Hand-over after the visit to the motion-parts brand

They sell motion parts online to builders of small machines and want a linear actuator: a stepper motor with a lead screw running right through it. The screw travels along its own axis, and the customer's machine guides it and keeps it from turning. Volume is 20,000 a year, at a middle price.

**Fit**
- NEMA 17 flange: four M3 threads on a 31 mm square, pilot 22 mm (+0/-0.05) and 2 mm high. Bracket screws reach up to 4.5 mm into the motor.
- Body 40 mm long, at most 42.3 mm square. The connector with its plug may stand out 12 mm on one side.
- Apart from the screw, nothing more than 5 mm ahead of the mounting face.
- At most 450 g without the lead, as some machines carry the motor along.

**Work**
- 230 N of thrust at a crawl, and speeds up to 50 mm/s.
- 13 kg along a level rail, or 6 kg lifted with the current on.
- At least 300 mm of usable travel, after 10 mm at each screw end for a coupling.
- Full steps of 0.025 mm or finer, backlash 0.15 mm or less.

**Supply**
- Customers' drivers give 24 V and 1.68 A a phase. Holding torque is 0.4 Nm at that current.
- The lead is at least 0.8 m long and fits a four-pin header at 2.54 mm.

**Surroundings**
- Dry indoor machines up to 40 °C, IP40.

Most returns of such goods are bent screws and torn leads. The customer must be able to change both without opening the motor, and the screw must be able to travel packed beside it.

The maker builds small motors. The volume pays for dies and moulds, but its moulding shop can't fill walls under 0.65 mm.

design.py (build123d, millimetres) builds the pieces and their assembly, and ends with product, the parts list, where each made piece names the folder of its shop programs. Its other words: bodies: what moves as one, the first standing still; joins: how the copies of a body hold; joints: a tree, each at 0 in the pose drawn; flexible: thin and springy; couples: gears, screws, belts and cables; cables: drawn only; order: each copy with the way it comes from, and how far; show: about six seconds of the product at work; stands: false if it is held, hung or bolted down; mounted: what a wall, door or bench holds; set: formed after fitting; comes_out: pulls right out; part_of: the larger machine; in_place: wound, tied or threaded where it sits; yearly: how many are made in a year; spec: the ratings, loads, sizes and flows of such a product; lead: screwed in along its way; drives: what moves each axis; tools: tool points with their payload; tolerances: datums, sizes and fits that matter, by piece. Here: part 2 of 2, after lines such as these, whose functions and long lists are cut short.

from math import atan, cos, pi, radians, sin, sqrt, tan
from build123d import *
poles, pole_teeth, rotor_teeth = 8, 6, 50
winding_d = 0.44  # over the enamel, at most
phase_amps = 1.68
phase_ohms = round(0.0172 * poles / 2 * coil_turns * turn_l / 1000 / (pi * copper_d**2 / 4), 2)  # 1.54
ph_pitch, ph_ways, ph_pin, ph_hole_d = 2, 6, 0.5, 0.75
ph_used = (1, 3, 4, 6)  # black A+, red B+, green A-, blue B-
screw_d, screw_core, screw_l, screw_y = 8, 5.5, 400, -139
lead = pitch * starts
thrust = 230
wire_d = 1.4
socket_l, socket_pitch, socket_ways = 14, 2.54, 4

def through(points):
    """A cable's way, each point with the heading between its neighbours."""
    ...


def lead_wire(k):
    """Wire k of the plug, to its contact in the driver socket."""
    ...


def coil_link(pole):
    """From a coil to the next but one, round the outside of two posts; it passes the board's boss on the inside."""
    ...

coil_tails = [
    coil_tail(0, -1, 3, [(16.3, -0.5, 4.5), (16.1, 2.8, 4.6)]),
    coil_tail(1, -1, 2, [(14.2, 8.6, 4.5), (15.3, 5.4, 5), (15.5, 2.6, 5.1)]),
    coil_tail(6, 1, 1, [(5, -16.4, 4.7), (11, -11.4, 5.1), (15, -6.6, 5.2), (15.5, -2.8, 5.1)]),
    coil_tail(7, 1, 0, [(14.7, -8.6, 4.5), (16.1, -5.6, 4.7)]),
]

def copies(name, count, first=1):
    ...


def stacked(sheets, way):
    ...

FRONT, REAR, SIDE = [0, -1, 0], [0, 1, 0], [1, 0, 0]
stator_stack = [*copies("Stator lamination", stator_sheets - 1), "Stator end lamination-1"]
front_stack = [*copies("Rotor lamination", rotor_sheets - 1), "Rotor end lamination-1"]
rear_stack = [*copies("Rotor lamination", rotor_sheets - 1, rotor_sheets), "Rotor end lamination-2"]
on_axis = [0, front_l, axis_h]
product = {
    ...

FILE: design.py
    # Supply: the host's chopper driver, 24 V, 1.68 A a phase, which also has the limit switches and the stop button.
    # Phase A: black and green, header pins 1 and 4, coils 1, 3, 5 and 7 in series, wound in alternate senses.
    # Phase B: red and blue, header pins 3 and 6, coils 2, 4, 6 and 8 likewise.
    # The four coil ends are soldered on the board's pads. The winding's 8.7 W warm it by about 70 K on a metal bracket, and 90 K in free air.
    # The lead is 26 AWG, 0.94 m. There is no brake, encoder, sensor or fan.
    "cables": [
        *[{"d": wire_d, "finish": f"{colour} plastic", "through": through(lead_wire(k))} for k, colour in enumerate(("black", "#b8324a", "#16705f", "#1c3a96"))],
        *[{"d": winding_d, "finish": "copper", "through": through(coil_link(pole))} for pole in range(poles - 2)],
        *[{"d": winding_d, "finish": "copper", "through": through(tail)} for tail in coil_tails],
    ],
    "order": [
        {"group": "front stack", "steps": stacked(front_stack, REAR)},
        {"group": "rear stack", "steps": stacked(rear_stack, FRONT)},
        {"group": "rotor", "steps": [
            {"put": ["Shaft-1"]},
            {"put": ["Nut-1"], "from": FRONT, "travel": 35},
            {"put": ["@front stack"], "from": REAR, "travel": 35},
            {"put": ["Magnet-1"], "from": REAR, "travel": 25},
            # A comb in the teeth of both stacks sets the half pitch, within 0.2 degrees, as this one is pressed on. Then the teeth are ground.
            {"put": ["@rear stack"], "from": REAR, "travel": 25},
            {"put": ["Spacer-1"], "from": REAR, "travel": 15},
            {"put": ["Bearing inner ring-1", "Bearing outer ring-1"], "from": FRONT, "travel": 15},
            {"put": ["Bearing inner ring-2", "Bearing outer ring-2"], "from": REAR, "travel": 15}]},
        {"group": "terminal board", "steps": [
            {"put": ["Board-1"]},
            {"put": ["Header-1", *copies("Header pin", ph_ways)], "from": FRONT, "travel": 10}]},
        {"group": "stator", "steps": [
            *stacked(stator_stack, REAR),
            {"put": ["Front insulator-1"], "from": FRONT, "travel": 15},
            {"put": ["Rear insulator-1"], "from": REAR, "travel": 15},
            {"put": copies("Coil", poles), "in_place": "wound"},
            {"put": ["@terminal board"], "from": REAR, "travel": 12}]},
        {"group": "lined cap", "steps": [
            {"put": ["Rear cap-1"]},
            {"put": ["Film-1"], "from": FRONT, "travel": 15},
            {"put": ["Hot mark-1"], "from": REAR, "travel": 15}]},
        {"put": ["Front cap-1"]},  # face down: its bearing seat centres shim and wave washer
        {"put": ["Shim-1"], "from": REAR, "travel": 12},
        {"put": ["Wave washer-1"], "from": REAR, "travel": 12},
        {"put": ["@stator"], "from": REAR, "travel": 12},
        {"put": ["@rotor"], "from": REAR, "travel": 45},
        {"put": ["@lined cap"], "from": REAR, "travel": 15},
        {"put": copies("Tie screw", 4), "from": REAR, "travel": 40},
        {"put": ["Preload ring-1"], "from": FRONT, "travel": 10},
        {"put": ["Lead screw-1"], "from": FRONT, "travel": screw_y + screw_l + 10, "lead": lead, "at": on_axis},
        {"put": ["Clamp collar-1"], "from": REAR, "travel": 15},
        {"put": ["Motor plug-1", *copies("Plug contact", len(ph_used))], "from": SIDE, "travel": 12},
        {"put": ["Driver socket-1", *copies("Socket contact", socket_ways)], "from": [0, 0, 1], "travel": 15},  # it comes crimped on the lead, like the plug
        {"put": ["Band-1"], "in_place": "wound"},
    ],
    "show": [{"move": {"stroke": 90}, "seconds": 1.8}, {"move": {"stroke": -90}, "seconds": 3.6}, {"move": {"stroke": 0}, "seconds": 1.8}],
    "spec": {"grams": 430, "volts": 24, "watts": round(2 * phase_amps**2 * phase_ohms, 1), "ip": 40, "mates": [["Front cap-1", "NEMA 17"]],
             "loads": [{"joint": "stroke", "newtons": thrust}]},
}
